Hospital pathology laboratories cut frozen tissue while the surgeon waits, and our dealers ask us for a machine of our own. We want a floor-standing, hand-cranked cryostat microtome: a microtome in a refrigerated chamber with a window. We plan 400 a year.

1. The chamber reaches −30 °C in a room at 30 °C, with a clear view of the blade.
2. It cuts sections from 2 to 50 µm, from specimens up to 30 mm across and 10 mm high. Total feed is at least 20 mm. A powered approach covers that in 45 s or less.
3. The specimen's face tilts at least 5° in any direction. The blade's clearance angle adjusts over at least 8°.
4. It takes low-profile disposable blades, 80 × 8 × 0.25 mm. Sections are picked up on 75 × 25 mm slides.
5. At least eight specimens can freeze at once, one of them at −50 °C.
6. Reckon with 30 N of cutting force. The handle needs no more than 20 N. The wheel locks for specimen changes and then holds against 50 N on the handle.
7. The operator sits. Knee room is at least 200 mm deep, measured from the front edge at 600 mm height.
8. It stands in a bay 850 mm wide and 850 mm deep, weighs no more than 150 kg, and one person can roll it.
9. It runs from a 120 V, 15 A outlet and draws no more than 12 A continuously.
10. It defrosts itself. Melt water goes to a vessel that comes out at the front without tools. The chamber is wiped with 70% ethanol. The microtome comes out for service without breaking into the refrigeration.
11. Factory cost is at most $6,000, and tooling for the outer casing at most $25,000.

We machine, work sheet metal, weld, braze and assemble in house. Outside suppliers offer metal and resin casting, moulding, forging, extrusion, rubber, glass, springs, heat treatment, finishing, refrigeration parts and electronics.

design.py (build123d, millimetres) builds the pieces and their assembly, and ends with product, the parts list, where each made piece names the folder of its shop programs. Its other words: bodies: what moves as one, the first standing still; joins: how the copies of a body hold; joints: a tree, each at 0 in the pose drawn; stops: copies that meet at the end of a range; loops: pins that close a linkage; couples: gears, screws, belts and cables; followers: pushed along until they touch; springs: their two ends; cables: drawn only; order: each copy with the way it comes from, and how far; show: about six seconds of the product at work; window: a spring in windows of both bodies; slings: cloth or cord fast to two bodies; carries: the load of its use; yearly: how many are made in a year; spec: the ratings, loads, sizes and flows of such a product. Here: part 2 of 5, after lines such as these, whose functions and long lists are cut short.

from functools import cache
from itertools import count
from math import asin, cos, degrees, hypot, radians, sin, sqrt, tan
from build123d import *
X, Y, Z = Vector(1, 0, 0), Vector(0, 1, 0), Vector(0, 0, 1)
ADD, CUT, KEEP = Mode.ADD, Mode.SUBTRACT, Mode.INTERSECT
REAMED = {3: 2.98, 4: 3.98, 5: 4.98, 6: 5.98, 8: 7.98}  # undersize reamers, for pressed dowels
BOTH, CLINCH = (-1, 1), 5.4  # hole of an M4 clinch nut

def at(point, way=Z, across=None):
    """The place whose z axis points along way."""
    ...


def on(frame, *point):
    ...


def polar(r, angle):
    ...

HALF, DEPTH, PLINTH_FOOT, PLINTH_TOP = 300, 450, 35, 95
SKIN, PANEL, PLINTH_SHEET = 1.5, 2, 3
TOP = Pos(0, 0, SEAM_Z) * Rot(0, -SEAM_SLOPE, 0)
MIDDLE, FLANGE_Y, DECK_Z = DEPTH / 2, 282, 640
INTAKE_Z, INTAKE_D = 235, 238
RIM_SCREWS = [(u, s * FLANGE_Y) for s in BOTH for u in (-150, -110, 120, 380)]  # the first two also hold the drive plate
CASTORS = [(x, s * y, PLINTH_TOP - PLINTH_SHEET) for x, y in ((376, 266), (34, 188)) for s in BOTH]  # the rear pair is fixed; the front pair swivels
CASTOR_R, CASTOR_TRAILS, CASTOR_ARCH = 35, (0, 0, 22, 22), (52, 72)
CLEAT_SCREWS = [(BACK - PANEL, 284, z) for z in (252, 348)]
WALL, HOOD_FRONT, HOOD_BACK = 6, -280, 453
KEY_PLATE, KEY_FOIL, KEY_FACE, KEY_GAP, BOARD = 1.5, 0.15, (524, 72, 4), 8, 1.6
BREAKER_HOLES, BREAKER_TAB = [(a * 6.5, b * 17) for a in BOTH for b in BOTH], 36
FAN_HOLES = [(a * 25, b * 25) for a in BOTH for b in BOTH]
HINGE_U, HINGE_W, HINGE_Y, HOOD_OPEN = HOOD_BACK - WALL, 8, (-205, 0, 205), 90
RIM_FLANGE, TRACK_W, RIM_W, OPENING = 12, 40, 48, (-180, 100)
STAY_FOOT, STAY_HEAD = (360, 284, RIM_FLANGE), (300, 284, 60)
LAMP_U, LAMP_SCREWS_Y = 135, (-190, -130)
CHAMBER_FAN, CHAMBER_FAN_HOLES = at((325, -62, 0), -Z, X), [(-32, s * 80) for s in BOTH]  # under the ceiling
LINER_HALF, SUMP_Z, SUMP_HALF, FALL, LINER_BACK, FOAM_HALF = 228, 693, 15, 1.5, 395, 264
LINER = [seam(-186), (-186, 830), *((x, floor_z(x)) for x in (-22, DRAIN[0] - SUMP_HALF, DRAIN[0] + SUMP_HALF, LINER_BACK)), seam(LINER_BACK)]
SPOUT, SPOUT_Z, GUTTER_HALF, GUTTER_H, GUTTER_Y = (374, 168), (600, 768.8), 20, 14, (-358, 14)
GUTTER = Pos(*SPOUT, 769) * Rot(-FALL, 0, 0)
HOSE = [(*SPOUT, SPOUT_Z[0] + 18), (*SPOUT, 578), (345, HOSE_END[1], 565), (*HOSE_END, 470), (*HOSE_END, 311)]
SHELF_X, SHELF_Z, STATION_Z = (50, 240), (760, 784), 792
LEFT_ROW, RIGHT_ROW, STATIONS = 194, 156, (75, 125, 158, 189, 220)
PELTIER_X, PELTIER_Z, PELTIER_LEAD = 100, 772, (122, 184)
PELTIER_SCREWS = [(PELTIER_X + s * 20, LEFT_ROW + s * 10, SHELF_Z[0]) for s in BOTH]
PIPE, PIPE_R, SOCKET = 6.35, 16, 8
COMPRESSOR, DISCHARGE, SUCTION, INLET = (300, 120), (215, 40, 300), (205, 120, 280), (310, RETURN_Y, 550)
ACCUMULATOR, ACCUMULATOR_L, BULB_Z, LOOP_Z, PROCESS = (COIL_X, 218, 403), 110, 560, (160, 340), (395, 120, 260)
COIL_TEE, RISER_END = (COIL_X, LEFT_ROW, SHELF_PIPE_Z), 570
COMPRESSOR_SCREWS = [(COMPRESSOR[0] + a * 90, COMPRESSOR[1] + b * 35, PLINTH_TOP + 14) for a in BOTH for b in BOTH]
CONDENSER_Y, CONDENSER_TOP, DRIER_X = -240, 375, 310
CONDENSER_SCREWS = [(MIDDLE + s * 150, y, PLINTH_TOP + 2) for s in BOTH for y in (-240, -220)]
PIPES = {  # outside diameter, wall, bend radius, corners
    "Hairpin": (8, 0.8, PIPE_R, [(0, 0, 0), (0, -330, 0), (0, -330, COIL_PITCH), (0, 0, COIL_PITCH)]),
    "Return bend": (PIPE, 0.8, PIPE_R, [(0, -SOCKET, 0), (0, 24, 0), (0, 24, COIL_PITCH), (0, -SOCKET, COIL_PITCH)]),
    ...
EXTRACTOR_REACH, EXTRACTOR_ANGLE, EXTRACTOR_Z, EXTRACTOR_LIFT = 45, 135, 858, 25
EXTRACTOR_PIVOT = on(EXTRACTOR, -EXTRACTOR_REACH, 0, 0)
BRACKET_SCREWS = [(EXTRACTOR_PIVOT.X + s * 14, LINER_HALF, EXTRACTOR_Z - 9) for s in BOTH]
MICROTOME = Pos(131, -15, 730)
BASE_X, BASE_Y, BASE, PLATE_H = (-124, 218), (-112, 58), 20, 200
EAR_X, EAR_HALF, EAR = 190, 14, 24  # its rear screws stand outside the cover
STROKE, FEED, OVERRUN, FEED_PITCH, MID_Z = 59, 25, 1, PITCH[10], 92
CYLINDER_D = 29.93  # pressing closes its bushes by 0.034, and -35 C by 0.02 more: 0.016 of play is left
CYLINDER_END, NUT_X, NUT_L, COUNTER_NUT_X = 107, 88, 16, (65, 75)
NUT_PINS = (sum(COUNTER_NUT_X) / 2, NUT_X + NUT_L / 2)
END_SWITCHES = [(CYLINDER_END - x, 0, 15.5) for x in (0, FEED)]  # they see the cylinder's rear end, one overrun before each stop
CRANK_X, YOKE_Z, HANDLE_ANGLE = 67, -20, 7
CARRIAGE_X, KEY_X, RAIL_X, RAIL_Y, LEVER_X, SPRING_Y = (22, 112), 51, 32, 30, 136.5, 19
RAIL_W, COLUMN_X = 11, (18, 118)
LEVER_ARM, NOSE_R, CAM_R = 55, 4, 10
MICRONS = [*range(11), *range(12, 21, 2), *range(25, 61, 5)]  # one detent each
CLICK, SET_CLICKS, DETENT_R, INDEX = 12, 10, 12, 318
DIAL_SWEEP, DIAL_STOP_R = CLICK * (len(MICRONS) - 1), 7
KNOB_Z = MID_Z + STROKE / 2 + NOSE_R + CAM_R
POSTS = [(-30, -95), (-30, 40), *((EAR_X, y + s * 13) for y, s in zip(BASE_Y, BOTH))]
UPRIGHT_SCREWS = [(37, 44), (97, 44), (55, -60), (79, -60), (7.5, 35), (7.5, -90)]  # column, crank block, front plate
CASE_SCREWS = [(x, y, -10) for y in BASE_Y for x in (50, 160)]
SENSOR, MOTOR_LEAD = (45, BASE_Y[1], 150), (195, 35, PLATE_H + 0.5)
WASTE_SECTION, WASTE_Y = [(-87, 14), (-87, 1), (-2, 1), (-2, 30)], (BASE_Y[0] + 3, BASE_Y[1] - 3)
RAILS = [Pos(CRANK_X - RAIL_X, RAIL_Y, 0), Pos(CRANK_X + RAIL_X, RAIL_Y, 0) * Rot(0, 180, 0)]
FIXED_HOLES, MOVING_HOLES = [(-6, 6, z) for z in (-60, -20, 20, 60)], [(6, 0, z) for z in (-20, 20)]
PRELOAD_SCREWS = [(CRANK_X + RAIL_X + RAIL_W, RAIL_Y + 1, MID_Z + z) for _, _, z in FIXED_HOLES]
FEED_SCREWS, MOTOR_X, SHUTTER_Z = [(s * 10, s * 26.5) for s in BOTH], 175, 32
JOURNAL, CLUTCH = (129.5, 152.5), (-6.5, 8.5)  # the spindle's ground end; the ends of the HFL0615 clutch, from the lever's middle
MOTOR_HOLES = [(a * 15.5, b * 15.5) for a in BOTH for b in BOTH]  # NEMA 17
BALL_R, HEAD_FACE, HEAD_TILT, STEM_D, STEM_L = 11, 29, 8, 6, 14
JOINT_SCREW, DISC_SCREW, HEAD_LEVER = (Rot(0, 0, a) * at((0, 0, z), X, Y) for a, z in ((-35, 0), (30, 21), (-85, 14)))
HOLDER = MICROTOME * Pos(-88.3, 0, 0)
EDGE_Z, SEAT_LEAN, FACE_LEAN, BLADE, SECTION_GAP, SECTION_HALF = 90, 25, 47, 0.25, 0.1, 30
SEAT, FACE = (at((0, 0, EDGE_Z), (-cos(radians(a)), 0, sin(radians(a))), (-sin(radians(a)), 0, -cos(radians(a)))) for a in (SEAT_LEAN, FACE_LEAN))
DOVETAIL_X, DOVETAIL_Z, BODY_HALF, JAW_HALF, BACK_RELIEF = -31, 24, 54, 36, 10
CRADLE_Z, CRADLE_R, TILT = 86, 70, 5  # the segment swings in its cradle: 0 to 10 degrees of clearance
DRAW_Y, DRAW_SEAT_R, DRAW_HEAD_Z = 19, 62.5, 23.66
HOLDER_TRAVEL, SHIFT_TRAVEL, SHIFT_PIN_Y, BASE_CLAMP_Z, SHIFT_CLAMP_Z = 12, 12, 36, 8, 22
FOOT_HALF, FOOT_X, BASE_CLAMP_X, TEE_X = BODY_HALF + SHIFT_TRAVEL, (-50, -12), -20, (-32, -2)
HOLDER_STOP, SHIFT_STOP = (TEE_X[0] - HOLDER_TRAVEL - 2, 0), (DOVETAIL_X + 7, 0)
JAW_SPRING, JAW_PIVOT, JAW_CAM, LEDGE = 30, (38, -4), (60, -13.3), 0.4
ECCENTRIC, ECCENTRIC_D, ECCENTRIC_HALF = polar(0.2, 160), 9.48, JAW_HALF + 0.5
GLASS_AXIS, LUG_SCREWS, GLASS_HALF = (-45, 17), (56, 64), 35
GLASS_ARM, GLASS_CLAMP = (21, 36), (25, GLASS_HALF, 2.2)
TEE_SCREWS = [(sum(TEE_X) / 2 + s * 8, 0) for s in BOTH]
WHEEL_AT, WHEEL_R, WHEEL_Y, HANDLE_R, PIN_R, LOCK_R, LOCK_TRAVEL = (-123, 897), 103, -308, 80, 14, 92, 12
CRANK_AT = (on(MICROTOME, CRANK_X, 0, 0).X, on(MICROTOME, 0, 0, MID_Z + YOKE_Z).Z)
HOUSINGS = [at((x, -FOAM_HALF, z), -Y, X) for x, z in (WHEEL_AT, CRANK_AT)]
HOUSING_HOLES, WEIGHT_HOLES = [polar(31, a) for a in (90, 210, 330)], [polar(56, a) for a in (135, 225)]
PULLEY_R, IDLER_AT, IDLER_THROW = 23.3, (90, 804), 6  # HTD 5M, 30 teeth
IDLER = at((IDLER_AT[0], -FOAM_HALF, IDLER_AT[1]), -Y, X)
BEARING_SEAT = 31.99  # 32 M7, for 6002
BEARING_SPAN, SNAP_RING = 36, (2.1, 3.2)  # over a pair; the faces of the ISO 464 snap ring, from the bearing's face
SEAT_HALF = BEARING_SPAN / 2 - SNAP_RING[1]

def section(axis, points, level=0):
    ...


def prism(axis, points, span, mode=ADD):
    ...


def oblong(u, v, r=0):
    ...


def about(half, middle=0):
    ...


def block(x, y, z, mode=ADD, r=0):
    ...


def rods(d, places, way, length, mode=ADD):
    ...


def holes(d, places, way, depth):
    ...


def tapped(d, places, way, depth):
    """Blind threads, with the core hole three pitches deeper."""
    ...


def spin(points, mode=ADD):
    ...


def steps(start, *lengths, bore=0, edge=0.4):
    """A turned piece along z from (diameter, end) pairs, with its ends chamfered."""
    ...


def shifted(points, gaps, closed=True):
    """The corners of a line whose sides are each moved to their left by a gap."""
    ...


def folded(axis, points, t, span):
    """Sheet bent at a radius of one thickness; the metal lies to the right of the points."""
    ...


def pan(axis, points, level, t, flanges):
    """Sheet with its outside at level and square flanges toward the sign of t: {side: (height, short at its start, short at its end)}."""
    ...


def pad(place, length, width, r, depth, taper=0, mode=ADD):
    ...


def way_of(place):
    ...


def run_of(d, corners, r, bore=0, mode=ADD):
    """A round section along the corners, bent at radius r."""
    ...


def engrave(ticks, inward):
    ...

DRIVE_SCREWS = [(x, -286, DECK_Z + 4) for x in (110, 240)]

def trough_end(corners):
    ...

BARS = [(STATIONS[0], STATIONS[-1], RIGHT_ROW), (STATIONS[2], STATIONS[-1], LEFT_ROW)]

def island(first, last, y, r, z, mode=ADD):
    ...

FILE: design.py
def make_peltier_block():
    height = STATION_Z - PELTIER_Z - 4
    with BuildPart() as p:
        island(STATIONS[0] - PELTIER_X, STATIONS[1] - PELTIER_X, 0, 17, (0, height))
        holes(6.3, [(x - PELTIER_X, 0) for x in STATIONS[:2]], Z, height)
        holes(4.1, [(PELTIER_LEAD[0] - PELTIER_X, PELTIER_LEAD[1] - LEFT_ROW)], Z, 12)  # for its probe
        tapped(3, [(x - PELTIER_X, y - LEFT_ROW) for x, y, _ in PELTIER_SCREWS], Z, 10)
    return p.part


def make_shelf_cover():
    top = SHELF_Z[1] + 1
    with BuildPart() as p:
        pan("z", oblong((15, 275), (70, LINER_HALF - 1)), top, -1, {0: (top - SUMP_Z - 3, 0, 0), 3: (top - SUMP_Z - 6, 0, 0)})
        prism("y", [*LINER[4:6], (LINER_BACK, DECK_Z)], (69, 72), CUT)  # it stands on the floor's slope and bridges the channel
        for bar in BARS:
            island(*bar, 10.5, (top - 1, top), CUT)
        island(*STATIONS[:2], LEFT_ROW, 19, (top - 1, top), CUT)
    return p.part


def disc_grooves(d):
    return [1.5 * k for k in range(1, int(d / 3))]


def make_specimen_disc(d=25):
    with BuildPart() as p:
        steps(-STEM_L, (STEM_D, 0), *([(d, 1.2), (22.4, 2.8)] if d == 25 else []), (d, 4), edge=0.3)
        for r in disc_grooves(d):
            spin([(r - 0.4, 4), (r, 3.6), (r + 0.4, 4)], CUT)
    return p.part


def make_large_disc():
    return make_specimen_disc(30)


def make_extractor_bracket():
    wall = LINER_HALF - EXTRACTOR_PIVOT.Y
    with BuildPart() as p:
        prism("z", [(-6, -7, 3), (6, -7, 3), (6, wall - 8, 3.5), (21, wall - 8), (21, wall), (-21, wall), (-21, wall - 8), (-6, wall - 8, 3.5)], (-18, 0))
        holes(4.5, [(x - EXTRACTOR_PIVOT.X, wall, z - EXTRACTOR_Z) for x, _, z in BRACKET_SCREWS], -Y, 8)
        tapped(5, [(0, 0)], -Z, 10)
    return p.part


def make_extractor_arm():
    with BuildPart() as p:
        block((-EXTRACTOR_REACH - 8, 10), about(8), (0, 10), r=4)
        holes(6, [(-EXTRACTOR_REACH, 0)], Z, 10)
        holes(10, [(0, 0)], Z, 10)
    return p.part


def make_extractor_bush():
    with BuildPart() as p:
        steps(0.5, (10.03, 10), (18, 14), (12, 24), bore=6.1)
    return p.part


def make_extractor_rod():
    with BuildPart() as p:
        steps(-EXTRACTOR_LIFT - 9, (6, 36))
    return p.part


def make_extractor_weight():
    with BuildPart() as p:
        spin([(0, -35), (15.5, -35), (16, -34.5), (16, -5), (11, 0), (0, 0)])
        tapped(6, [(0, 0)], -Z, 11)
    return p.part


def make_extractor_knob():
    with BuildPart() as p:
        spin([(0, 0), (6.5, 0), (6.5, 10), (11, 18), (11, 23, 2), (0, 23)])
        tapped(6, [(0, 0)], Z, 14)
    return p.part


# Handwheel and drive

def make_handwheel():
    with BuildPart() as recess:  # for the counterweight
        with BuildSketch() as ring:
            Circle(90)
            Circle(26, mode=CUT)
            with Locations((60, 0)):
                Rectangle(100, 22, mode=CUT)
            fillet(ring.vertices(), 9)
        extrude(amount=26)
    with BuildPart() as p:
        spin([(7.5, 0), (WHEEL_R, 0, 2), (WHEEL_R, 37, 6), (54, 42), (22, 38), (22, 37), (10, 37), (10, 26), (7.5, 26)])
        add(recess.part, mode=CUT)
        holes(5.1, [(PIN_R, 0)], Z, 40)
        holes(16, [(HANDLE_R, 0, 38)], Z, 5)
        tapped(8, [(HANDLE_R, 0, 38)], -Z, 16)
        tapped(5, [(*q, 26) for q in WEIGHT_HOLES], Z, 11.5)
        holes(8.1, [(LOCK_R, 0)], Z, 31)
        prism("x", oblong(about(2.55), (8.45, 11 + LOCK_TRAVEL + 2.55), 2.55), (LOCK_R, WHEEL_R), CUT)
    return p.part


def make_counterweight():  # balances carriage and handle
    with BuildPart() as p:
        with BuildSketch() as half:
            Circle(88)
            Circle(28, mode=CUT)
            split(bisect_by=Plane.YZ, keep=Keep.BOTTOM)
            fillet(half.vertices(), 3)
        extrude(amount=25)
        holes(5.5, WEIGHT_HOLES, Z, 25)
    return p.part


def make_lock_bolt():
    with BuildPart() as p:
        steps(-4, (8, 14), (5.5, 16), (8, 29), edge=0.6)
        holes(5, [(-4, 0, 11 + LOCK_TRAVEL)], X, 8)
    return p.part


def make_lock_knob():
    with BuildPart() as p:
        steps(-3, (5.03, 11.5), (8, 19))
    return p.part


def flat(r, span):
    """A flat for a set screw, on a shaft's -x side."""
    block((-r - 1, -r + 1), about(r), span, CUT)


def tongue(span):
    for s in BOTH:
        block((s * 3, s * 10), about(10), span, CUT)


def make_wheel_shaft():
    with BuildPart() as p:
        steps(-77.5, (15.01, -75.35), (12, -74), (15.01, -12), (38, 0), (14.97, 25))
        tapped(8, [(0, 0, 25)], -Z, 20)
        holes(REAMED[5], [(PIN_R, 0)], -Z, 12)
        flat(7.5, (-38, -29))
    return p.part


def make_drive_shaft():
    with BuildPart() as p:
        steps(-116, (19, 0), (15.01, 62))
        flat(7.5, (36, 45))
        tongue((-116, -108))
    return p.part


def make_crankshaft():
    with BuildPart() as p:
        steps(-46, (15.01, 0), (19, 17))
        flat(7.5, (-46, -37))
        for s in BOTH:
            block(about(10), (s * 3, s * 10), (9, 17), CUT)
    return p.part


def make_coupling():  # Oldham disc
    with BuildPart() as p:
        steps(-11.8, (30, 11.8))
        block(about(3.03), about(16), (3.8, 12), CUT)
        block(about(16), about(3.03), (-12, -3.8), CUT)
    return p.part


def make_bearing_housing():
    inner, outer = about(SEAT_HALF, -12)
    with BuildPart() as p:
        steps(inner, (44, -6), (74, 0), (44, outer), bore=BEARING_SEAT)
        holes(5, HOUSING_HOLES, -Z, 6)
    return p.part


def make_drive_plate():
    outline = [(70, DECK_Z), (280, DECK_Z), (280, 850), (-66, 945), *((q.X, q.Z) for q in (on(TOP, u, 0, -PANEL) for u in (-70, -180))), (-168, 860), (70, 680)]
    with BuildPart() as p:
        pan("y", outline, -FOAM_HALF, -4, {0: (31, 0, 0), 4: (31, 0, 0)})
        holes(44.2, [h.position for h in HOUSINGS], -Y, 4)
        holes(5.5, [on(h, *q, 0) for h in HOUSINGS for q in HOUSING_HOLES], -Y, 4)
        holes(6, [on(IDLER, IDLER_THROW, 0, 0)], -Y, 4)
        holes(5.5, DRIVE_SCREWS, -Z, 4)
        holes(4, [on(TOP, *q, 0) for q in RIM_SCREWS[:2]], -way_of(TOP), 7)
    return p.part


# Microtome

def make_base():
    tee = on(MICROTOME.inverse() * HOLDER, 0, 0, 0).X
    (front, back), (right, left) = BASE_X, BASE_Y
    ears = [[(EAR_X + a * EAR_HALF, y + s * out, 5) for a, out in ((-1, 0), (-1, EAR), (1, EAR), (1, 0))] for y, s in zip(BASE_Y, BOTH)]
    with BuildPart() as p:
        prism("z", [(front, right, 3), *ears[0], (back, right, 3), (back, left, 3), *ears[1][::-1], (front, left, 3)], (-BASE, 0))
        block((16.5, 25.5), about(28), (-BASE, 0), CUT, 4.5)  # the slot cover dips into it
        holes(6.6, POSTS + UPRIGHT_SCREWS, -Z, BASE)
        holes(11, POSTS, -Z, 7)
        holes(11, [(*q, -BASE) for q in UPRIGHT_SCREWS], Z, 7)
        tapped(4, [(tee + x, y) for x, y in TEE_SCREWS], -Z, 11)
        for s, places in zip(BOTH, (CASE_SCREWS[:2], CASE_SCREWS[2:])):
            tapped(4, places, Y * -s, 9)
    return p.part


def make_column():
    """The front rail lies against its shoulder; four screws in the rear lip preload the guide."""
    front, back = about(RAIL_X + RAIL_W, CRANK_X)
    with BuildPart() as p:
        prism("y", oblong(COLUMN_X, (0, MID_Z + 80), 1), (RAIL_Y - 3, RAIL_Y + 22))
        block((front, back + 0.5), (RAIL_Y - 3, RAIL_Y + 6), (0, MID_Z + 80), CUT)
        holes(4, PRELOAD_SCREWS, X, 10)
        holes(5.5, [on(Pos(0, 0, MID_Z) * rail, *q) for rail in RAILS for q in FIXED_HOLES], Y, 16)
        tapped(6, UPRIGHT_SCREWS[:2], Z, 14)
    return p.part


def make_crank_block():
    sides = about(SEAT_HALF, UPRIGHT_SCREWS[2][1])
    with BuildPart() as p:
        prism("y", oblong(about(22, CRANK_X), (0, KNOB_Z + 12), 1), sides)
        holes(BEARING_SEAT, [(CRANK_X, sides[1], MID_Z + YOKE_Z)], -Y, 2 * SEAT_HALF)
        holes(8, [(CRANK_X - 22, -LEVER_ARM, KNOB_Z)], X, 44)
        tapped(6, UPRIGHT_SCREWS[2:4], Z, 14)
    return p.part


def dial_ticks():
    """The ends of each tick of the thickness scale, on the front plate."""
    return [[(0, polar(r, INDEX - k * CLICK)[1] - LEVER_ARM, KNOB_Z - polar(r, INDEX - k * CLICK)[0]) for r in (16, 19 if um % 5 else 22)] for k, um in enumerate(MICRONS)]


def make_front_plate():
    with BuildPart() as p:
        prism("x", oblong(BASE_Y, (0, PLATE_H), 2), (0, 15))
        prism("x", oblong(about(17), about(STROKE / 2 + 17, MID_Z), 17), (0, 15), CUT)
        holes(8.5, [(0, -LEVER_ARM, KNOB_Z)], X, 15)
        holes(3.1, [(0, -LEVER_ARM, KNOB_Z - DETENT_R)], X, 11)
        tapped(6, UPRIGHT_SCREWS[4:], Z, 14)
        holes(REAMED[3], [(0, -LEVER_ARM, KNOB_Z + DIAL_STOP_R)], X, 15)
        engrave(dial_ticks(), X)
    return p.part


def ear_notch():
    prism("y", oblong(about(EAR_HALF + 4, EAR_X), (-2 * BASE, 1), 1), about(HALF), CUT)


def make_microtome_cover():
    right, left = BASE_Y
    with BuildPart() as p:
        pan("z", oblong((2, BASE_X[1] + 1), (right, left + 1)), PLATE_H + 1.5, -1, {k: (PLATE_H + 20, 0, 0) for k in (1, 2)})
        holes(4.5, CASE_SCREWS[2:], Y, 1)
        holes(4.3, [SENSOR], Y, 1)
        holes(10, [MOTOR_LEAD], Z, 1)
        ear_notch()
    return p.part


def make_cover_side():
    right, top, back = BASE_Y[0], PLATE_H + 1.5, BASE_X[1] + 1
    with BuildPart() as p:
        prism("y", [(2, -18.5), (back, -18.5), (back, top, 2), (2, top)], (right - 1, right))
        prism("y", oblong(about(17, CRANK_X), (-60, MID_Z + YOKE_Z + 17), 17), (right - 1, right), CUT)
        holes(4.5, CASE_SCREWS[:2], -Y, 1)
        ear_notch()
    return p.part


def make_waste_tray():
    with BuildPart() as p:
        folded("y", WASTE_SECTION, 1, WASTE_Y)
    return p.part


def make_tray_end():
    return trough_end(WASTE_SECTION)


def make_crank_arm():
    """Its boss bears on the bearing's inner ring alone."""
    with BuildPart() as p:
        prism("z", [(-17, -15, 8), (10, -15, 10), (STROKE / 2 + 8, -7, 5), (STROKE / 2 + 8, 7, 5), (10, 15, 10), (-17, 15, 8)], (0, 9.5))
        rods(20, [(0, 0)], Z, 10)
        holes(15, [(0, 0)], Z, 10)
        holes(REAMED[8], [(STROKE / 2, 0)], Z, 10)
        holes(5, [(0, 0, 5)], -X, 17)
    return p.part


def make_link_block():
    with BuildPart() as p:
        block(about(10), about(7.98), (0, 10.6), r=1)
        holes(8.03, [(0, 0)], Z, 11)
    return p.part


def make_carriage():
    front, back = CARRIAGE_X
    with BuildPart() as p:
        prism("x", [(-31, -36, 1), (RAIL_Y, -36, 1), (RAIL_Y, 38, 1), (-8, 38, 1), (-31, -4, 1)], CARRIAGE_X)
        for end, shoulder in zip(CARRIAGE_X, about(RAIL_X - RAIL_W, CRANK_X)):  # the rails' seats
            block((end, shoulder), (24, RAIL_Y), about(40), CUT)
        holes(4.1, END_SWITCHES, Z, 25)
        block(CARRIAGE_X, (-31, -21), about(8, YOKE_Z), CUT)
        holes(34, [(front, 0, 0)], X, back - front)
        holes(REAMED[5], [(KEY_X, 0, 0)], Z, 40)
        tapped(4, [(on(rail, *q).X, 24, q[2]) for rail in RAILS for q in MOVING_HOLES], -Y, 8)
        tapped(4, [(back, *q) for q in FEED_SCREWS], -X, 12)
        tapped(3, [(front, 0, s * SHUTTER_Z) for s in BOTH], X, 7)
    return p.part


def make_slot_cover():
    with BuildPart() as p:
        block(about(76), about(22), (0, 1), r=4)
        holes(30.5, [(0, 0)], Z, 1)
        holes(3.4, [(s * SHUTTER_Z, 0) for s in BOTH], Z, 1)
    return p.part


def make_specimen_cylinder():
    end = [(0, 0, CYLINDER_END)]
    with BuildPart() as p:
        steps(-4, (CYLINDER_D, CYLINDER_END))
        tapped(8, [(0, 0, -4)], Z, 14)
        for d, floor in ((20, NUT_X), (17.8, COUNTER_NUT_X[0] - 2), (10.5, 34)):
            holes(d, end, -Z, CYLINDER_END - floor)
        holes(3.1, [(0, 0, x) for x in NUT_PINS], Y, 15)
        prism("x", oblong(about(2.52), about(FEED / 2 + OVERRUN + 2.52, KEY_X + FEED / 2), 2.52), (11.5, 15), CUT)  # its ends stop the feed
    return p.part


def make_feed_nut():
    """A pin through the cylinder's wall takes its torque, and its pull when the motor retracts."""
    with BuildPart() as p:
        steps(0, (19.95, NUT_L), bore=10)
        holes(3.1, [(0, 6.6, NUT_L / 2)], Y, 4)
    return p.part


def make_counter_nut():
    """Its spring holds the feed nut on the driving flank with 25 N; the two threads' drag keeps the spindle still."""
    with BuildPart() as p:
        steps(COUNTER_NUT_X[0], (17.5, COUNTER_NUT_X[1]), bore=10)
        block(about(1.55), (6.6, 9), COUNTER_NUT_X, CUT)
    return p.part


def make_slip_hub():
    """It holds the roller clutch, whose two plain bearings carry the lever. A wave washer presses the feed lever on its flange: the feed takes 0.08 N m, and it slips at 0.16 when the motor retracts."""
    with BuildPart() as p:
        steps(CLUTCH[0] - 0.4, (20, -3.5), (14.96, 4), (12, 5.35), (14.96, CLUTCH[1] + 0.4), bore=10, edge=0.3)
    return p.part


def make_spindle():
    with BuildPart() as p:
        steps(38, (10, 105), (7.8, 108), (11, 111), (8, 124), (6.6, 126), (8, JOURNAL[0]), (6, JOURNAL[1]))
    return p.part


def make_feed_housing():
    front = CARRIAGE_X[1]
    with BuildPart() as p:
        prism("y", oblong((front, MOTOR_X), about(33), 1), (-22, 26))
        prism("y", oblong((front + 12, MOTOR_X - 6), about(20), 7), (-22, 26), CUT)
        holes(15.99, [(front, 0, 0)], X, MOTOR_X - front)  # 16 M7, for F688
        holes(22, [(MOTOR_X, 0, 0)], -X, 6)
        holes(4.5, [(front, *q) for q in FEED_SCREWS], X, 30)
        holes(8, [(front + 30, *q) for q in FEED_SCREWS], X, MOTOR_X - front - 30)
        holes(3.4, [(MOTOR_X, *q) for q in MOTOR_HOLES], -X, 6)
        holes(6, [(front, *q) for q in MOTOR_HOLES], X, MOTOR_X - 6 - front)  # ways for the motor's screws and their key
        holes(6, [(LEVER_X, SPRING_Y, 33)], -Z, 13)
        holes(5, [(LEVER_X, SPRING_Y, -33)], Z, 13)
    return p.part


def make_feed_lever():
    tip = -LEVER_ARM
    with BuildPart() as p:
        prism("x", [(24, -4, 1), (24, 4, 1), (13, 4, 3), (7, 10, 6), (-8, 10, 6), (-24, -4, 6), (tip + NOSE_R, -4, 3), (tip + NOSE_R, NOSE_R, NOSE_R),
                    (tip - NOSE_R, NOSE_R, NOSE_R), (tip - NOSE_R, -10, 4), (7, -10, 6), (13, -4, 3)], about(3.5))
        holes(15, [(-5, 0, 0)], X, 10)
        holes(5, [(0, SPRING_Y, 4)], -Z, 2)
    return p.part


def make_thickness_cam():
    """At each detent the rim holds the lever's nose at the angle that feeds its thickness; the step lies in the sector that the dial can't reach."""
    rocks = [polar(LEVER_ARM, 0.36 * um / FEED_PITCH) for um in (0, 0, 0, *MICRONS, 65, 70)]
    noses = [Vector(CAM_R + NOSE_R + down, LEVER_ARM - along).rotate(Axis.Z, (k - 3) * CLICK) for k, (along, down) in enumerate(rocks)]
    rim = [b + Z.cross(c - a).normalized() * NOSE_R for a, b, c in zip(noses, noses[1:], noses[2:])]
    with BuildPart() as p:
        with BuildSketch():
            with BuildLine():
                for k in range(0, len(rim) - 2, 2):
                    ThreePointArc(*rim[k:k + 3])
                Line(rim[-1], rim[0])
            make_face()
        extrude(amount=4, both=True)
        holes(8, [(0, 0, -4)], Z, 8)
        holes(4, [(0, 0, 0)], Y, 13)
    return p.part


def make_cam_shaft():
    first, last = about(22, CRANK_X)
    with BuildPart() as p:
        steps(-14, (7.95, first - 0.8), (6, first - 0.05), (7.95, last + 0.05), (6, last + 0.8), (7.95, LEVER_X + 5))
        for span in ((-14, -4), (LEVER_X - 4, LEVER_X + 5)):
            block(about(4), (3.2, 4), span, CUT)
    return p.part


def make_thickness_knob():
    with BuildPart() as p:
        steps(-20, (20, -4), (29, -0.3), edge=0.6)
        holes(8, [(0, 0, -0.3)], -Z, 15)
        holes(2, [(*polar(DETENT_R, k * CLICK), -0.3) for k in range(len(MICRONS))], -Z, 1.2)
        with BuildSketch():  # the groove's ends stop the dial
            SlotArc(Edge.make_circle(DIAL_STOP_R, start_angle=-180, end_angle=DIAL_SWEEP - 180), 3.1)
        extrude(amount=-2.8, mode=CUT)
        holes(4, [(0, 0, -9)], Y, 10)
        holes(2, [(*polar(7, INDEX), -20)], Z, 0.5)  # index dot
    return p.part


def make_ball_stud():
    with BuildPart() as p:
        steps(-33, (8, -23.5), (6.2, -21), (12, -8))
        Sphere(BALL_R)
        split(bisect_by=Plane.XY.offset(9.7), keep=Keep.BOTTOM)
    return p.part


def make_head():
    """The seat is relieved round the ball's waist, so that the screw wedges the ball between two rings."""
    with BuildPart() as seat:
        Sphere(BALL_R + 0.03)
        steps(-14, (32, -6.4), (31, -4.4), (2 * BALL_R + 1, 8), (11.8, BALL_R + 0.2), edge=0)
    with BuildPart() as p:
        steps(-14, (44, HEAD_FACE), bore=STEM_D + 0.1, edge=1.5)
        add(seat.part, mode=CUT)
        holes(5, [on(JOINT_SCREW, 0, 0, 8)], way_of(JOINT_SCREW), 15)
        holes(4, [DISC_SCREW.position], way_of(DISC_SCREW), 23)
        holes(4.2, [on(DISC_SCREW, 0, 0, 13)], way_of(DISC_SCREW), 10)
        holes(REAMED[6], [on(HEAD_LEVER, 0, 0, 22)], -way_of(HEAD_LEVER), 12)
    return p.part


def make_head_ring():
    with BuildPart() as p:
        steps(-17, (44, -14), (30.4, -12), (32, -8), (30, -5.5), bore=17)
        Sphere(BALL_R + 0.03, mode=CUT)
    return p.part


# Blade holder

def make_t_piece():
    with BuildPart() as p:
        block(TEE_X, about(7), (0, 5))
        block(TEE_X, about(12), (5, 10.5))
        holes(4.5, TEE_SCREWS, Z, 12)
        holes(8, [(*q, 6) for q in TEE_SCREWS], Z, 5)
    return p.part


def dovetail(play=0):
    """The slide's corners, from its rear foot over the top."""
    foot, height = 12 + play, 6 + play
    return [(DOVETAIL_X + s * (foot + h * tan(radians(30))), DOVETAIL_Z + h) for s, h in ((1, 0), (1, height), (-1, height), (-1, 0))]


def tilt_ticks(radii, angles):
    """The clearance angle's scale, on the holder's right end."""
    return [[(DOVETAIL_X + polar(r, a)[1], -FOOT_HALF, CRADLE_Z - polar(r, a)[0]) for r in radii] for a in angles]


TILT_INDEX, TILT_SCALE = tilt_ticks((CRADLE_R - 1, CRADLE_R + 3), [0]), tilt_ticks((CRADLE_R - 4, CRADLE_R + 1), [TILT * k / 2 for k in range(-2, 3)])


def make_holder_base():
    with BuildPart() as p:
        block(FOOT_X, about(FOOT_HALF), (0, 18), r=2)
        holes(2 * CRADLE_R, [(DOVETAIL_X, -FOOT_HALF, CRADLE_Z)], Y, 2 * FOOT_HALF)
        block(FOOT_X, about(7.2), (0, 5), CUT)
        block(FOOT_X, about(12.03), (4.97, 10.97), CUT)
        holes(6, [(BASE_CLAMP_X, -12, BASE_CLAMP_Z)], -Y, 18)
        holes(8, [(BASE_CLAMP_X, -30, BASE_CLAMP_Z)], -Y, 50)
        holes(8.1, [(DOVETAIL_X, DRAW_Y)], Z, 20)
        holes(5, [(DOVETAIL_X, DRAW_Y, BASE_CLAMP_Z)], -X, 20)
        holes(REAMED[4], [HOLDER_STOP], Z, 20)
        holes(5, [SHIFT_STOP], Z, 20)
        engrave(TILT_INDEX, Y)
    return p.part


def make_holder_segment():
    with BuildPart() as p:
        block(about(16, DOVETAIL_X), about(FOOT_HALF), (0, DOVETAIL_Z))
        rods(2 * CRADLE_R, [(DOVETAIL_X, -FOOT_HALF, CRADLE_Z)], Y, 2 * FOOT_HALF, KEEP)
        prism("y", dovetail(), about(FOOT_HALF))
        holes(2 * DRAW_SEAT_R, [(DOVETAIL_X, DRAW_Y - 6.5, CRADLE_Z)], Y, 13)
        block(about(10.1, DOVETAIL_X), about(4.1, DRAW_Y), (0, 30), CUT, 4.1)  # its ends stop the tilt
        holes(6, [(DOVETAIL_X, SHIFT_PIN_Y, SHIFT_CLAMP_Z)], Y, 18)
        holes(6.5, [(DOVETAIL_X, SHIFT_PIN_Y + 18, SHIFT_CLAMP_Z)], Y, 20)
        holes(8.1, [(DOVETAIL_X, SHIFT_PIN_Y, SHIFT_CLAMP_Z - 4)], Z, 15)
        holes(4, [SHIFT_STOP], Z, 30)
        engrave(TILT_SCALE, Y)
    return p.part


def make_draw_pin():
    """The tilt screw's cone enters its cross hole off centre, and draws the segment into the cradle."""
    with BuildPart() as p:
        steps(2, (8, DRAW_HEAD_Z), (12, 27))
        holes(4, [(-4, 0, BASE_CLAMP_Z + 0.5)], X, 8)
    return p.part


def make_clamp_pin():
    """The shift clamp's cone lifts it against the roof of the dovetail."""
    top = dovetail(0.05)[1][1] - SHIFT_CLAMP_Z
    with BuildPart() as p:
        spin([(0, 0.4), (1, 0.4), (4, 3.4), (4, top - 0.4), (3.6, top), (0, top)])
    return p.part


def holder_section():
    """The upper body's outline: relieved back, blade seat and ledge, floor under the pressure plate, cheeks."""
    bevel = radians(FACE_LEAN - SEAT_LEAN)
    ledge = [on(SEAT, s, 0, n) for s, n in ((3, -BLADE), (8, -BLADE), (8, LEDGE))]
    cheek = [on(FACE, t, 0, m) for t, m in (((9.5 * cos(bevel) + LEDGE) / sin(bevel), -9.5), (31, -9.5), (31, 2), (70, 2))]
    return [(-0.5 - (ledge[0].Z - DOVETAIL_Z) * tan(radians(BACK_RELIEF)), DOVETAIL_Z), (-0.5, ledge[0].Z), *((q.X, q.Z) for q in ledge + cheek), (cheek[-1].X, DOVETAIL_Z)]


def make_holder_body():
    with BuildPart() as p:
        prism("y", holder_section(), about(BODY_HALF))
        prism("y", dovetail(0.05), about(BODY_HALF), CUT)
        block(about(2.3, SHIFT_STOP[0]), about(SHIFT_TRAVEL + 2, SHIFT_STOP[1]), (DOVETAIL_Z, DOVETAIL_Z + 9), CUT, 2.3)
        extrude(FACE * section("z", oblong((26, 100), about(JAW_HALF + 0.2)), -9.5), 15, dir=way_of(FACE), mode=CUT)
        holes(10, [on(FACE, JAW_CAM[0], BODY_HALF, JAW_CAM[1])], Y, 2 * BODY_HALF)
        holes(6, [on(FACE, JAW_PIVOT[0], BODY_HALF, JAW_PIVOT[1])], Y, 2 * BODY_HALF)
        holes(5, [on(FACE, JAW_SPRING, 0, -9.5)], -way_of(FACE), 6)
        tapped(3, [on(FACE, t, GLASS_AXIS[0], 2) for t in LUG_SCREWS], -way_of(FACE), 7)
    return p.part


def make_pressure_plate():
    bevel = tan(radians(FACE_LEAN - SEAT_LEAN))
    relief = LEDGE + 0.4  # its lip bears on the blade, and the rest clears the ledge
    with BuildPart() as p:
        prism("y", [(1.5, 0), (68, 0, 1), (68, -8, 1), ((8 + relief) / bevel, -8), (5 + relief / bevel, -5 * bevel, 9.5), (5, -5 * bevel), (1.5, -1.5 * bevel)], about(JAW_HALF))
        for s in BOTH:
            holes(4.1, [(JAW_PIVOT[0], s * JAW_HALF, JAW_PIVOT[1])], Y * -s, 4)
        holes(5, [(JAW_SPRING, 0, -8)], Z, 2)
        holes(6, [(JAW_CAM[0], 0, 0)], -Z, 8)
        block((0, 68), about(SECTION_HALF), (-SECTION_GAP, 0), CUT)  # the section slides here, under the glass
    return p.part


def make_blade_cam():
    """Its eccentric lifts the pressure plate's tail and locks by friction; the screw in the tail sets the grip."""
    with BuildPart() as p:
        steps(-BODY_HALF - 3, (9.96, -BODY_HALF - 1.15), (8, -BODY_HALF - 0.1), (9.96, -ECCENTRIC_HALF - 2), (8.6, ECCENTRIC_HALF + 2),
              (9.96, BODY_HALF + 0.1), (14, BODY_HALF + 14))
        rods(ECCENTRIC_D, [(*ECCENTRIC, -ECCENTRIC_HALF)], Z, 2 * ECCENTRIC_HALF)
        holes(REAMED[6], [(-7, 0, BODY_HALF + 7)], X, 14)
    return p.part


def make_glass_lug():
    y, m = GLASS_AXIS
    with BuildPart() as p:
        prism("y", [(37, 2), (69, 2), (69, 6), (50, 6, 2.5), (50, m + 7, 1), (37, m + 7, 1)], about(7, y))
        holes(6, [(37, y, m)], X, 13)
        holes(3.4, [(t, y, 2) for t in LUG_SCREWS], Z, 4)
    return p.part


def make_glass_screw():
    """The anti-roll arm swings on its tip; turning it sets the glass against the blade's edge."""
    first, last = GLASS_ARM
    with BuildPart() as p:
        steps(first - 3, (4.46, first - 0.75), (3.2, first - 0.1), (4.46, last + 0.05), (6, 54), (4.6, 56), (6, 70), (14, 78), edge=0.3)
    return p.part

def make_glass_arm():
    """A nylon thumb screw clamps the glass edgewise against its cheek."""
    (y, m), edge, first = GLASS_AXIS, GLASS_HALF, GLASS_ARM[0]
    cheek = [(-edge - 3, m - 6, 3), (-edge - 3, 2.4), (-edge, 2.4), (-edge, 7.5, 2.8), (6 - edge, 7.5, 2.8), (6 - edge, 4)]
    lug = [(edge - 4.5, 4), (edge - 4.5, 7.5, 2.8), (edge + 1.5, 7.5, 2.8), (edge + 1.5, -2, 1), (edge + 8.5, -2, 1), (edge + 8.5, 12, 3)]
    with BuildPart() as p:
        prism("x", [(y - 6, m - 6, 5), *cheek, *lug, (0, 12, 4), (-16, m + 6, 4), (y + 2, m + 6, 4), (y - 4, m + 13.5, 1), (y - 9.6, m + 13.5)], GLASS_ARM)
        block((29.5, 40), (edge + 1, edge + 10), (-2, 2.4), CUT)  # it clears the holder's cheek
        holes(4.5, [(first, y, m)], X, 20)
        holes(4, [GLASS_CLAMP], Y, 10)
    return p.part


def make_blade_guard():
    """Drawn in the frame of FACE, as it stands on the holder: its legs lie on the body and against the cheeks, and its notch straddles the pressure plate."""
    bevel, half = radians(FACE_LEAN - SEAT_LEAN), BODY_HALF - 0.5
    soles = [(t, (LEDGE - t * sin(bevel)) / cos(bevel)) for t in (9, 23)]
    with BuildPart() as p:
        pan("z", oblong((-4, 16), about(half)), 10, -1, {0: (10, 0, 0), 1: (14, 0, 0), 2: (10, 0, 0), 3: (14, 0, 0)})
        block((13, 17), about(JAW_HALF + 0.5), (-5, 5), CUT)
        for s in BOTH:
            prism("y", [(9, 5), *soles, (31, -8), (31, 0), (22, 5)], (s * half, s * (half - 1)))
    return p.part


def make_anti_roll_glass():
    with BuildPart() as p:
        block((0.2, 36), about(GLASS_HALF), (0, 4))
    return p.part


# Springs and bought parts

SPRINGS = {  # wire, outside, active coils, free and fitted length
    "Feed spring": (0.6, 4.8, 16, 23.5, 20), "Detent spring": (0.4, 2.9, 9, 11.5, 8.7),
    "Jaw spring": (0.6, 4.8, 6, 12, 9.5), "Glass spring": (0.9, 8.4, 7, 26, 20), "Nut spring": (1.3, 16, 4, 26, NUT_X - COUNTER_NUT_X[1]),
}
HEADS = {"cap": {3: (5.5, 3), 4: (7, 4), 5: (8.5, 5), 6: (10, 6), 8: (13, 8)}, "button": {3: (5.7, 1.65), 4: (7.6, 2.2), 5: (9.5, 2.75)}, "pan": {3: (5.6, 2.4), 4: (8, 3.1), 4.2: (8, 3.5)}}


@cache
def make_round(start, *lengths, bore=0, edge=0):
    with BuildPart() as p:
        steps(start, *lengths, bore=bore, edge=edge)
    return p.part


def make_spring(name):
    wire, outside, _, _, fitted = SPRINGS[name]
    return make_round(0, (outside, fitted), bore=outside - 2 * wire)


def make_dowel(d, length):
    return make_round(0, (d, length), edge=0.4)


@cache
def make_screw(head, d, length):
    across, high = HEADS[head][d] if head in HEADS else (d, 0)
    crown = [(across / 2, 0), (across / 2, high, 0.1 * d if head == "cap" else 0.8 * high)] if high else []
    with BuildPart() as p:
        spin([(0, -length), (0.38 * d, -length), (d / 2, 0.12 * d - length), (d / 2, 0), *crown, (0, high)])
        prism("z", [polar(d * (0.4 if high else 0.28), 60 * k) for k in range(6)], (high, high - 0.4 * d), CUT)
    return p.part


@cache
def make_nut(d, flats, high, nylon=0):
    with BuildPart() as p:
        prism("z", [polar(flats / sqrt(3), 60 * k) for k in range(6)], (0, high))
        rods(0.9 * flats, [(0, 0)], Z, high + nylon)
        holes(d, [(0, 0)], Z, high + nylon)
    return p.part


@cache
def make_clip(groove, outside, t):
    with BuildPart() as p:
        steps(0, (outside, t), bore=groove, edge=0)
        block((0, outside), about(0.43 * groove), (0, t), CUT)
    return p.part


@cache
def make_bearing_outer():
    """6002 NR: the outer ring is flush with the inner one, and the seals lie below both."""
    with BuildPart() as p:
        steps(0, (32, SNAP_RING[0]), (36.7, SNAP_RING[1]), (32, 9), bore=27, edge=0)
        steps(0.3, (27, 8.7), bore=20.5, edge=0)
    return p.part


@cache
def make_castor_fork(trail):
    """The origin lies under the plinth; a swivelling fork hangs on its head."""
    axle, top = CASTOR_R - CASTORS[0][2], -12 if trail else 0
    with BuildPart() as p:
        prism("y", [(-20, top), (20, top), (trail + 11, axle - 9, 6), (trail - 11, axle - 9, 6)], about(17))
        block((-30, 50), about(13), (-80, -18), CUT)
        rods(8, [(trail, -17, axle)], Y, 34)
        holes(20.1 if trail else 8, [(0, 0)], -Z, 18)
    return p.part


def make_castor_head():
    return make_round(-20, (25, -18.05), (20, -12), (44, 0), bore=8)


def make_levelling_foot():
    with BuildPart() as p:
        steps(0, (30, 12), (12, 122), edge=1)
        prism("z", [polar(17 / sqrt(3), 60 * k) for k in range(6)], (12, 22))
    return p.part


@cache
def make_castor_wheel():
    with BuildPart() as p:
        spin([(4.05, -12.8), (CASTOR_R, -12.8, 5), (CASTOR_R, 12.8, 5), (4.05, 12.8)])
    return p.part


def make_compressor():
    home = Vector(*COMPRESSOR, PLINTH_TOP)
    feet = [Vector(q) - home for q in COMPRESSOR_SCREWS]
    with BuildPart() as p:
        spin([(0, 12), (80, 12, 35), (80, 110), (83, 110), (83, 118), (80, 118), (80, 205, 55), (0, 205)])
        block(about(105), about(50), (10, 14), r=14)
        rods(24, feet, -Z, 14)
        holes(6.6, feet, -Z, 14)
        for d, port in ((PIPE, Vector(DISCHARGE) - home), (8, Vector(SUCTION) - home + Z * SOCKET), (PIPE, Vector(PROCESS) - home)):
            rods(12, [(0, 0, 90)], (port.X, port.Y, 0), hypot(port.X, port.Y) + 7)
            rods(d, [port], -Z, port.Z - 90)
            holes(d - 1.6, [port], -Z, 60)
        block(about(30), (-112, -70), (50, 100), r=4)
    return p.part


def make_condenser():
    """With its fan; the origin lies on the plinth, under the middle of the coil."""
    top, feet = CONDENSER_TOP - PLINTH_TOP, [(x - MIDDLE, y - CONDENSER_Y) for x, y, _ in CONDENSER_SCREWS]
    hub, inlet, outlet = Vector(0, 25, INTAKE_Z - PLINTH_TOP), (DISCHARGE[0] - MIDDLE, 0, top + 30), (DRIER_X - MIDDLE, 0, top + 30)
    gaps = [section("y", oblong(about(1.7, 4 * k), (6, top - 6)), -30).outer_wire() for k in range(-33, 34)]
    with BuildPart() as p:
        prism("y", oblong(about(137), (0, top)), (25, 45))
        rods(240, [hub], Y, 75)
        holes(230, [hub], Y, 75)
        rods(90, [hub + Y * 15], Y, 70)
        add([at(hub + Y * 45, Y, X) * Rot(0, 0, 72 * k) * Rot(30, 0, 0) * Solid.make_box(80, 64, 2, Plane((36, -32, -1))) for k in range(5)])
        extrude(Face(section("y", oblong(about(137), (0, top)), -30).outer_wire(), gaps), 55, dir=Y)
        block(about(160), (-15, 30), (0, 2))
        holes(6.6, feet, Z, 2)
        rods(8, [inlet], -Z, 32)
        rods(PIPE, [outlet], -Z, 32)
        holes(PIPE - 1.6, [inlet, outlet], -Z, 28)
    return p.part


@cache
def make_y_piece():
    with BuildPart() as p:
        prism("x", [(-5, 0), (5, 0), (5, 12), (13, 20), (13, 36), (-13, 36), (-13, 20), (-5, 12)], about(4.5))
        block(about(2), about(9), (20, 25), CUT)
        for places, way, depth in (([(0, 0)], Z, 22), ([(0, s * 8, 36) for s in BOTH], -Z, 14)):
            holes(PIPE + 0.1, places, way, SOCKET)
            holes(PIPE - 1.6, places, way, depth)
    return p.part


@cache
def make_tee():
    """Its wide socket looks down, its branch along x."""
    mouths = [(-Z, 8), (Z, PIPE), (X, PIPE)]
    with BuildPart() as p:
        rods(10, [Z * -2 * SOCKET], Z, 4 * SOCKET)
        rods(9, [(0, 0)], X, 2 * SOCKET)
        holes(5, [Z * -SOCKET], Z, 2 * SOCKET)
        holes(PIPE - 1.6, [(0, 0)], X, SOCKET)
        for way, d in mouths:
            holes(d + 0.1, [way * SOCKET], way, SOCKET)
    return p.part


def accumulator_shell():
    steps(0, (12, 12), (40, ACCUMULATOR_L - 12), (12, ACCUMULATOR_L), edge=0)


def make_accumulator():  # its standpipe is not drawn
    with BuildPart() as p:
        accumulator_shell()
        holes(37, [(0, 0, 14)], Z, ACCUMULATOR_L - 28)
        holes(8, [(0, 0)], Z, ACCUMULATOR_L)
        holes(9.62, [(0, 0), (0, 0, ACCUMULATOR_L - SOCKET)], Z, SOCKET)
    return p.part


def make_access_valve():
    with BuildPart() as p:
        steps(-SOCKET, (9, 14), (14, 36))
        holes(PIPE + 0.1, [(0, 0)], -Z, SOCKET)
    return p.part


def make_valve_phial():
    """The origin lies in the pipe that its strap goes round."""
    with BuildPart() as p:
        rods(10, [(9.76, 0)], Z, 60)
        steps(24, (11, 36), bore=9.5, edge=0)
    return p.part


def make_suction_lagging():
    (x, y, low), (_, _, r, loop) = ACCUMULATOR, PIPES["Suction loop"]
    with BuildPart() as shell:
        accumulator_shell()
    with BuildPart() as p:
        rods(58, [ACCUMULATOR], Z, ACCUMULATOR_L)
        block((x - 14, x + 24), (LEFT_ROW - 13, y + 14), (low + ACCUMULATOR_L, DECK_Z - PANEL), r=12)
        run_of(28, [ACCUMULATOR, *loop[1:]], r)
        add(Pos(ACCUMULATOR) * shell.part, mode=CUT)
        block((x - 5.6, x + 15), about(5.6, y), (BULB_Z, BULB_Z + 60), CUT, 5)
        holes(8, [(*COIL_TEE[:2], RISER_END)], Z, DECK_Z - RISER_END)
        for d, _, r, corners in (PIPES[name] for name in ("Suction loop", "Suction pipe", "Defrost pipe")):
            run_of(d, corners, r, mode=CUT)
    return p.part


def make_inlet_lagging():
    x, y, z = INLET
    with BuildPart() as p:
        block(about(20, x), (y - 25, y + 22), (z - 96, DECK_Z - PANEL), r=12)
        block(about(4.5, x), about(13, y), (z - 28, z + SOCKET), CUT)
        holes(8, [(x, y - 8, z - 28)], -Z, 70)
        holes(20, [(x, y - 8, z - 51)], -Z, 28)
        holes(14, [(x, y - 8, z - 65)], -Y, 20)
        for d, _, r, corners in (PIPES[name] for name in ("Shelf coil", "Hot gas pipe")):
            run_of(d, corners, r, mode=CUT)
    return p.part


def make_defrost_hose():
    with BuildPart() as p:
        run_of(13, HOSE, 20, 9.9)
    return p.part


def make_gutter_heater():  # it lies along the gutter and hangs in the spout
    with BuildPart() as p:
        run_of(3, [on(GUTTER, 0, GUTTER_Y[0] + 15, 1.5), (*SPOUT, GUTTER.position.Z + 1.5), (*SPOUT, DECK_Z)], 4)
    return p.part


def make_drier():
    with BuildPart() as p:
        steps(0, (8, 18), (26, 82), (8, 100), edge=0)
        rods(8, [(0, 0, 50)], Y, 30)
        for mouth, way, depth in (((0, 0, 0), Z, 60), ((0, 0, 100), -Z, 40), ((0, 30, 50), -Y, 30)):
            holes(PIPE + 0.1, [mouth], way, SOCKET)
            holes(PIPE - 1.6 if way.Z else 3, [mouth], way, depth)
    return p.part


def make_valve(length, head):
    """A stub at z = 0, a socket at the far end, and its coil or spring head to the side."""
    with BuildPart() as p:
        steps(0, (PIPE, length / 2 - 14), (20, length / 2 + 14), (8, length), edge=0)
        rods(14, [(0, 0, length / 2)], -X, 20)
        rods(22, [(-18, 0, length / 2)], -X, head)
        holes(PIPE - 1.6, [(0, 0)], Z, length)
        holes(PIPE + 0.1, [(0, 0, length)], -Z, SOCKET)
    return p.part


def make_drain_tap():
    with BuildPart() as p:
        steps(-34, (10, -22), (22, 12), bore=8, edge=0)
        holes(11.92, [(0, 0)], Z, 12)
        holes(12, [(-11, 0, -11)], X, 20)
    return p.part


def make_tap_plug():
    with BuildPart() as p:
        rods(11.9, [(0, 0, -8.9)], Z, 24)
        block(about(3), about(20), (13, 23), r=2)
        holes(7, [(-6, 0, 0)], X, 12)
    return p.part


def make_bottle():
    with BuildPart() as p:
        for wall, mode in ((0, ADD), (1.5, CUT)):
            with BuildPart(mode=mode) as body:
                block(about(45 - wall), about(94 - wall), (wall, 156 - wall))
                fillet(body.edges(), 14 - wall)
                rods(48 - 2 * wall, [(5, 0, 100)], Z, 80)
    return p.part


def make_hinge_leaf(moving):
    """The origin lies on the pin."""
    knuckles = [about(45.8, 92 * k) for k in ((-1, 1) if moving else (-2, 0, 2))]
    with BuildPart() as p:
        if moving:
            block((-2, 0), about(230), (4, 32))
            for d, mode in ((8, ADD), (4, CUT)):
                rods(d, [(0, y, 30 - HINGE_W) for y in HINGE_Y], -X, 4, mode)
        else:
            block((-33, -8), about(230), (RIM_FLANGE - HINGE_W, RIM_FLANGE - HINGE_W + 2))
            holes(4.5, [(426 - HINGE_U, y) for y in HINGE_Y], Z, 8)
        for span in knuckles:
            rods(7, [(0, span[0])], Y, span[1] - span[0])
            prism("y", oblong((-2, 0), (0, 5)) if moving else [(-10, 4), (-2, -2), (0, 0), (-8, 6), (-10, 6)], span)
        rods(3.1 if moving else 3, [(0, -229)], Y, 458, CUT if moving else ADD)
    return p.part


def make_hood_stay():
    (foot, y, low), (head, _, high) = STAY_FOOT, STAY_HEAD
    with BuildPart() as p:
        folded("y", [(foot + 8, low), (241, low), (head - 15, high), (head + 8, high)], 1.5, about(5, y))
        holes(4.2, [STAY_FOOT, (head, y, high - 2)], Z, 2)
    return p.part


def make_breaker():
    with BuildPart() as p:
        block(about(16), about(22), (-WALL - 45, -WALL))
        pad(Pos(0, 0, -WALL), 24, 14, 6.9, WALL + 5)
        holes(3, [(*q, -WALL) for q in BREAKER_HOLES], -Z, 8)
        prism("x", [(-3.05, -3), (3.05, -3), (3.05, 5), (-3.05, 5)], about(9.1), CUT)
        rods(2, [(-10, 0, 2)], X, 20)
    return p.part


def make_breaker_toggle():
    with BuildPart() as p:
        prism("x", oblong(about(2), (-2, 14), 2), about(9))
        holes(2.05, [(-9, 0, 0)], X, 18)
    return p.part


def make_hood_fan():
    with BuildPart() as p:
        pad(Pos(), 60, 60, 4, 20)
        holes(57, [(0, 0)], Z, 20)
        holes(4.3, FAN_HOLES, Z, 20)
        rods(24, [(0, 0)], Z, 20)
        add([Pos(0, 0, 10) * Rot(0, 0, 72 * k) * Rot(40, 0, 0) * Solid.make_box(19, 14, 1, Plane((10, -7, 0))) for k in range(5)])
    return p.part


def make_chamber_fan():
    """It blows the chamber's air down between the evaporator's fins."""
    with BuildPart() as p:
        block(about(25), about(110), (0, 48), r=2)
        block(about(25), (-107, 73), (6, 42), CUT)
        rods(30, [(0, -107, 24)], Y, 180)
        block((-38, -20), about(90), (0, 2), r=2)
        holes(4.5, CHAMBER_FAN_HOLES, Z, 2)
    return p.part


def make_module(width, high):
    """A cased unit with a lug at each end."""
    with BuildPart() as p:
        block(about(78), about(width / 2), (0, high), r=2)
        block(about(93), about(8), (0, 2), r=3)
        holes(4.5, [(s * 86, 0) for s in BOTH], Z, 2)
    return p.part


@cache
def make_tile(length, width, high, r=0):
    with BuildPart() as p:
        block(about(length / 2), about(width / 2), (0, high), r=r)
    return p.part


@cache
def make_key_switch():
    with BuildPart() as p:
        block(about(6), about(6), (0, 4))
        block(about(2.05), about(2.05), (1, 4), CUT)
        block(about(3), about(3), (1, 2.4), CUT)
    return p.part


@cache
def make_key():
    with BuildPart() as p:
        block(about(2.9), about(2.9), (1.4, 2.4))
        block(about(2), about(2), (2, KEY_GAP))
        block(about(8), about(8), (KEY_GAP - 1, KEY_GAP + KEY_PLATE), r=2)
    return p.part


@cache
def make_blind_standoff():
    with BuildPart() as p:
        steps(0, (4.2, KEY_GAP + KEY_PLATE), edge=0)
        holes(3, [(0, 0)], Z, 6)
    return p.part


def make_feed_keypad():
    with BuildPart() as p:
        pad(Pos(), 150, 34, 3, 1)
        for x in (-52, -24, 24, 52):
            pad(Pos(x, 0, 1), 20, 18, 3, 0.6)
    return p.part


def make_lamp_holder():
    first, last = LAMP_SCREWS_Y
    with BuildPart() as p:
        block(about(12), (first - 8, last + 8), (-3, 0), r=3)
        block(about(18), (first + 12, last - 12), (-32, 0), r=2)
        block(about(7.98), (last - 34, last - 12), about(5.98, -19), CUT)
        holes(4.5, [(0, y) for y in LAMP_SCREWS_Y], -Z, 3)
    return p.part


def make_lamp():
    with BuildPart() as p:
        block(about(8), about(6), (-22, 0))
        block(about(16), about(10), (0, 22), r=8)
        rods(12, [(s * 7, 0) for s in BOTH], Z, 155)
    return p.part


def make_sensor():
    with BuildPart() as p:
        block(about(8), about(7), (0, 14), r=2)
        rods(6, [(-20, 0, 8)], X, 36)
        rods(4, [(0, 0)], -Z, 5.5)
    return p.part


def make_earth_lug():
    with BuildPart() as p:
        block((-4, 10), about(4), (0, 0.8), r=3)
        rods(6, [(8, 0, 2.9)], X, 10)
        holes(4.3, [(0, 0)], Z, 1)
    return p.part


@cache
def make_earth_tab():
    with BuildPart() as p:
        folded("y", [(0.4, 10), (0.4, 0.8), (8, 0.8)], 0.8, about(3.15))
    return p.part


def make_cord_cleat():
    with BuildPart() as p:
        prism("y", [(0, -55), (22, -55, 8), (22, 55, 8), (0, 55), (0, 41), (15, 41, 3), (15, -41, 3), (0, -41)], about(7))
        holes(4, [(0, 0, z - 300) for _, _, z in CLEAT_SCREWS], X, 10)
    return p.part


def make_plug():
    with BuildPart() as p:
        prism("y", [(-6, 0), (6, 0), (14, 20, 6), (14, 42, 2), (-14, 42, 2), (-14, 20, 6)], about(11))
        for s in BOTH:
            block(about(0.75, s * 6.35), about(3.2, 5), (42, 58))
        rods(4.8, [(0, -7, 42)], Z, 20)
    return p.part


def make_handle():
    with BuildPart() as p:
        spin([(5.05, 4.1), (14, 4.1, 2), (17.5, 84, 15), (0, 84), (0, 66.2), (6.6, 66.2), (6.6, 61.9), (5.05, 61.9)])
    return p.part


@cache
def make_toothed_rim(bore, flanges=()):
    """Only the idler has flanges, so that the belt slides onto the pulleys with it."""
    with BuildPart() as p:
        steps(8, (2 * PULLEY_R, 26), bore=bore, edge=0)
        holes(3, [(*polar(PULLEY_R - 0.6, 12 * k), 8) for k in range(30)], Z, 18)
        for z in flanges:
            steps(z, (54, z + 1), bore=bore, edge=0)
    return p.part


@cache
def make_pulley():
    rim = make_toothed_rim(15)
    with BuildPart() as p:
        steps(0, (20, 0.6), (32, 8), bore=15, edge=0)
        add(rim)
        holes(5, [(0, 0, 4.4)], -X, 16)
    return p.part


def make_idler_hub():
    with BuildPart() as p:
        steps(4, (30, 22))
        holes(6.4, [(IDLER_THROW, 0)], Z, 22)
    return p.part


def make_belt():  # drawn without its teeth
    with BuildPart() as p:
        for r, mode in ((PULLEY_R + 2, ADD), (PULLEY_R, CUT)):
            prism("z", [(*q, r) for q in shifted([WHEEL_AT, IDLER_AT, CRANK_AT], [-r] * 3)], (0, 15), mode)
    return p.part
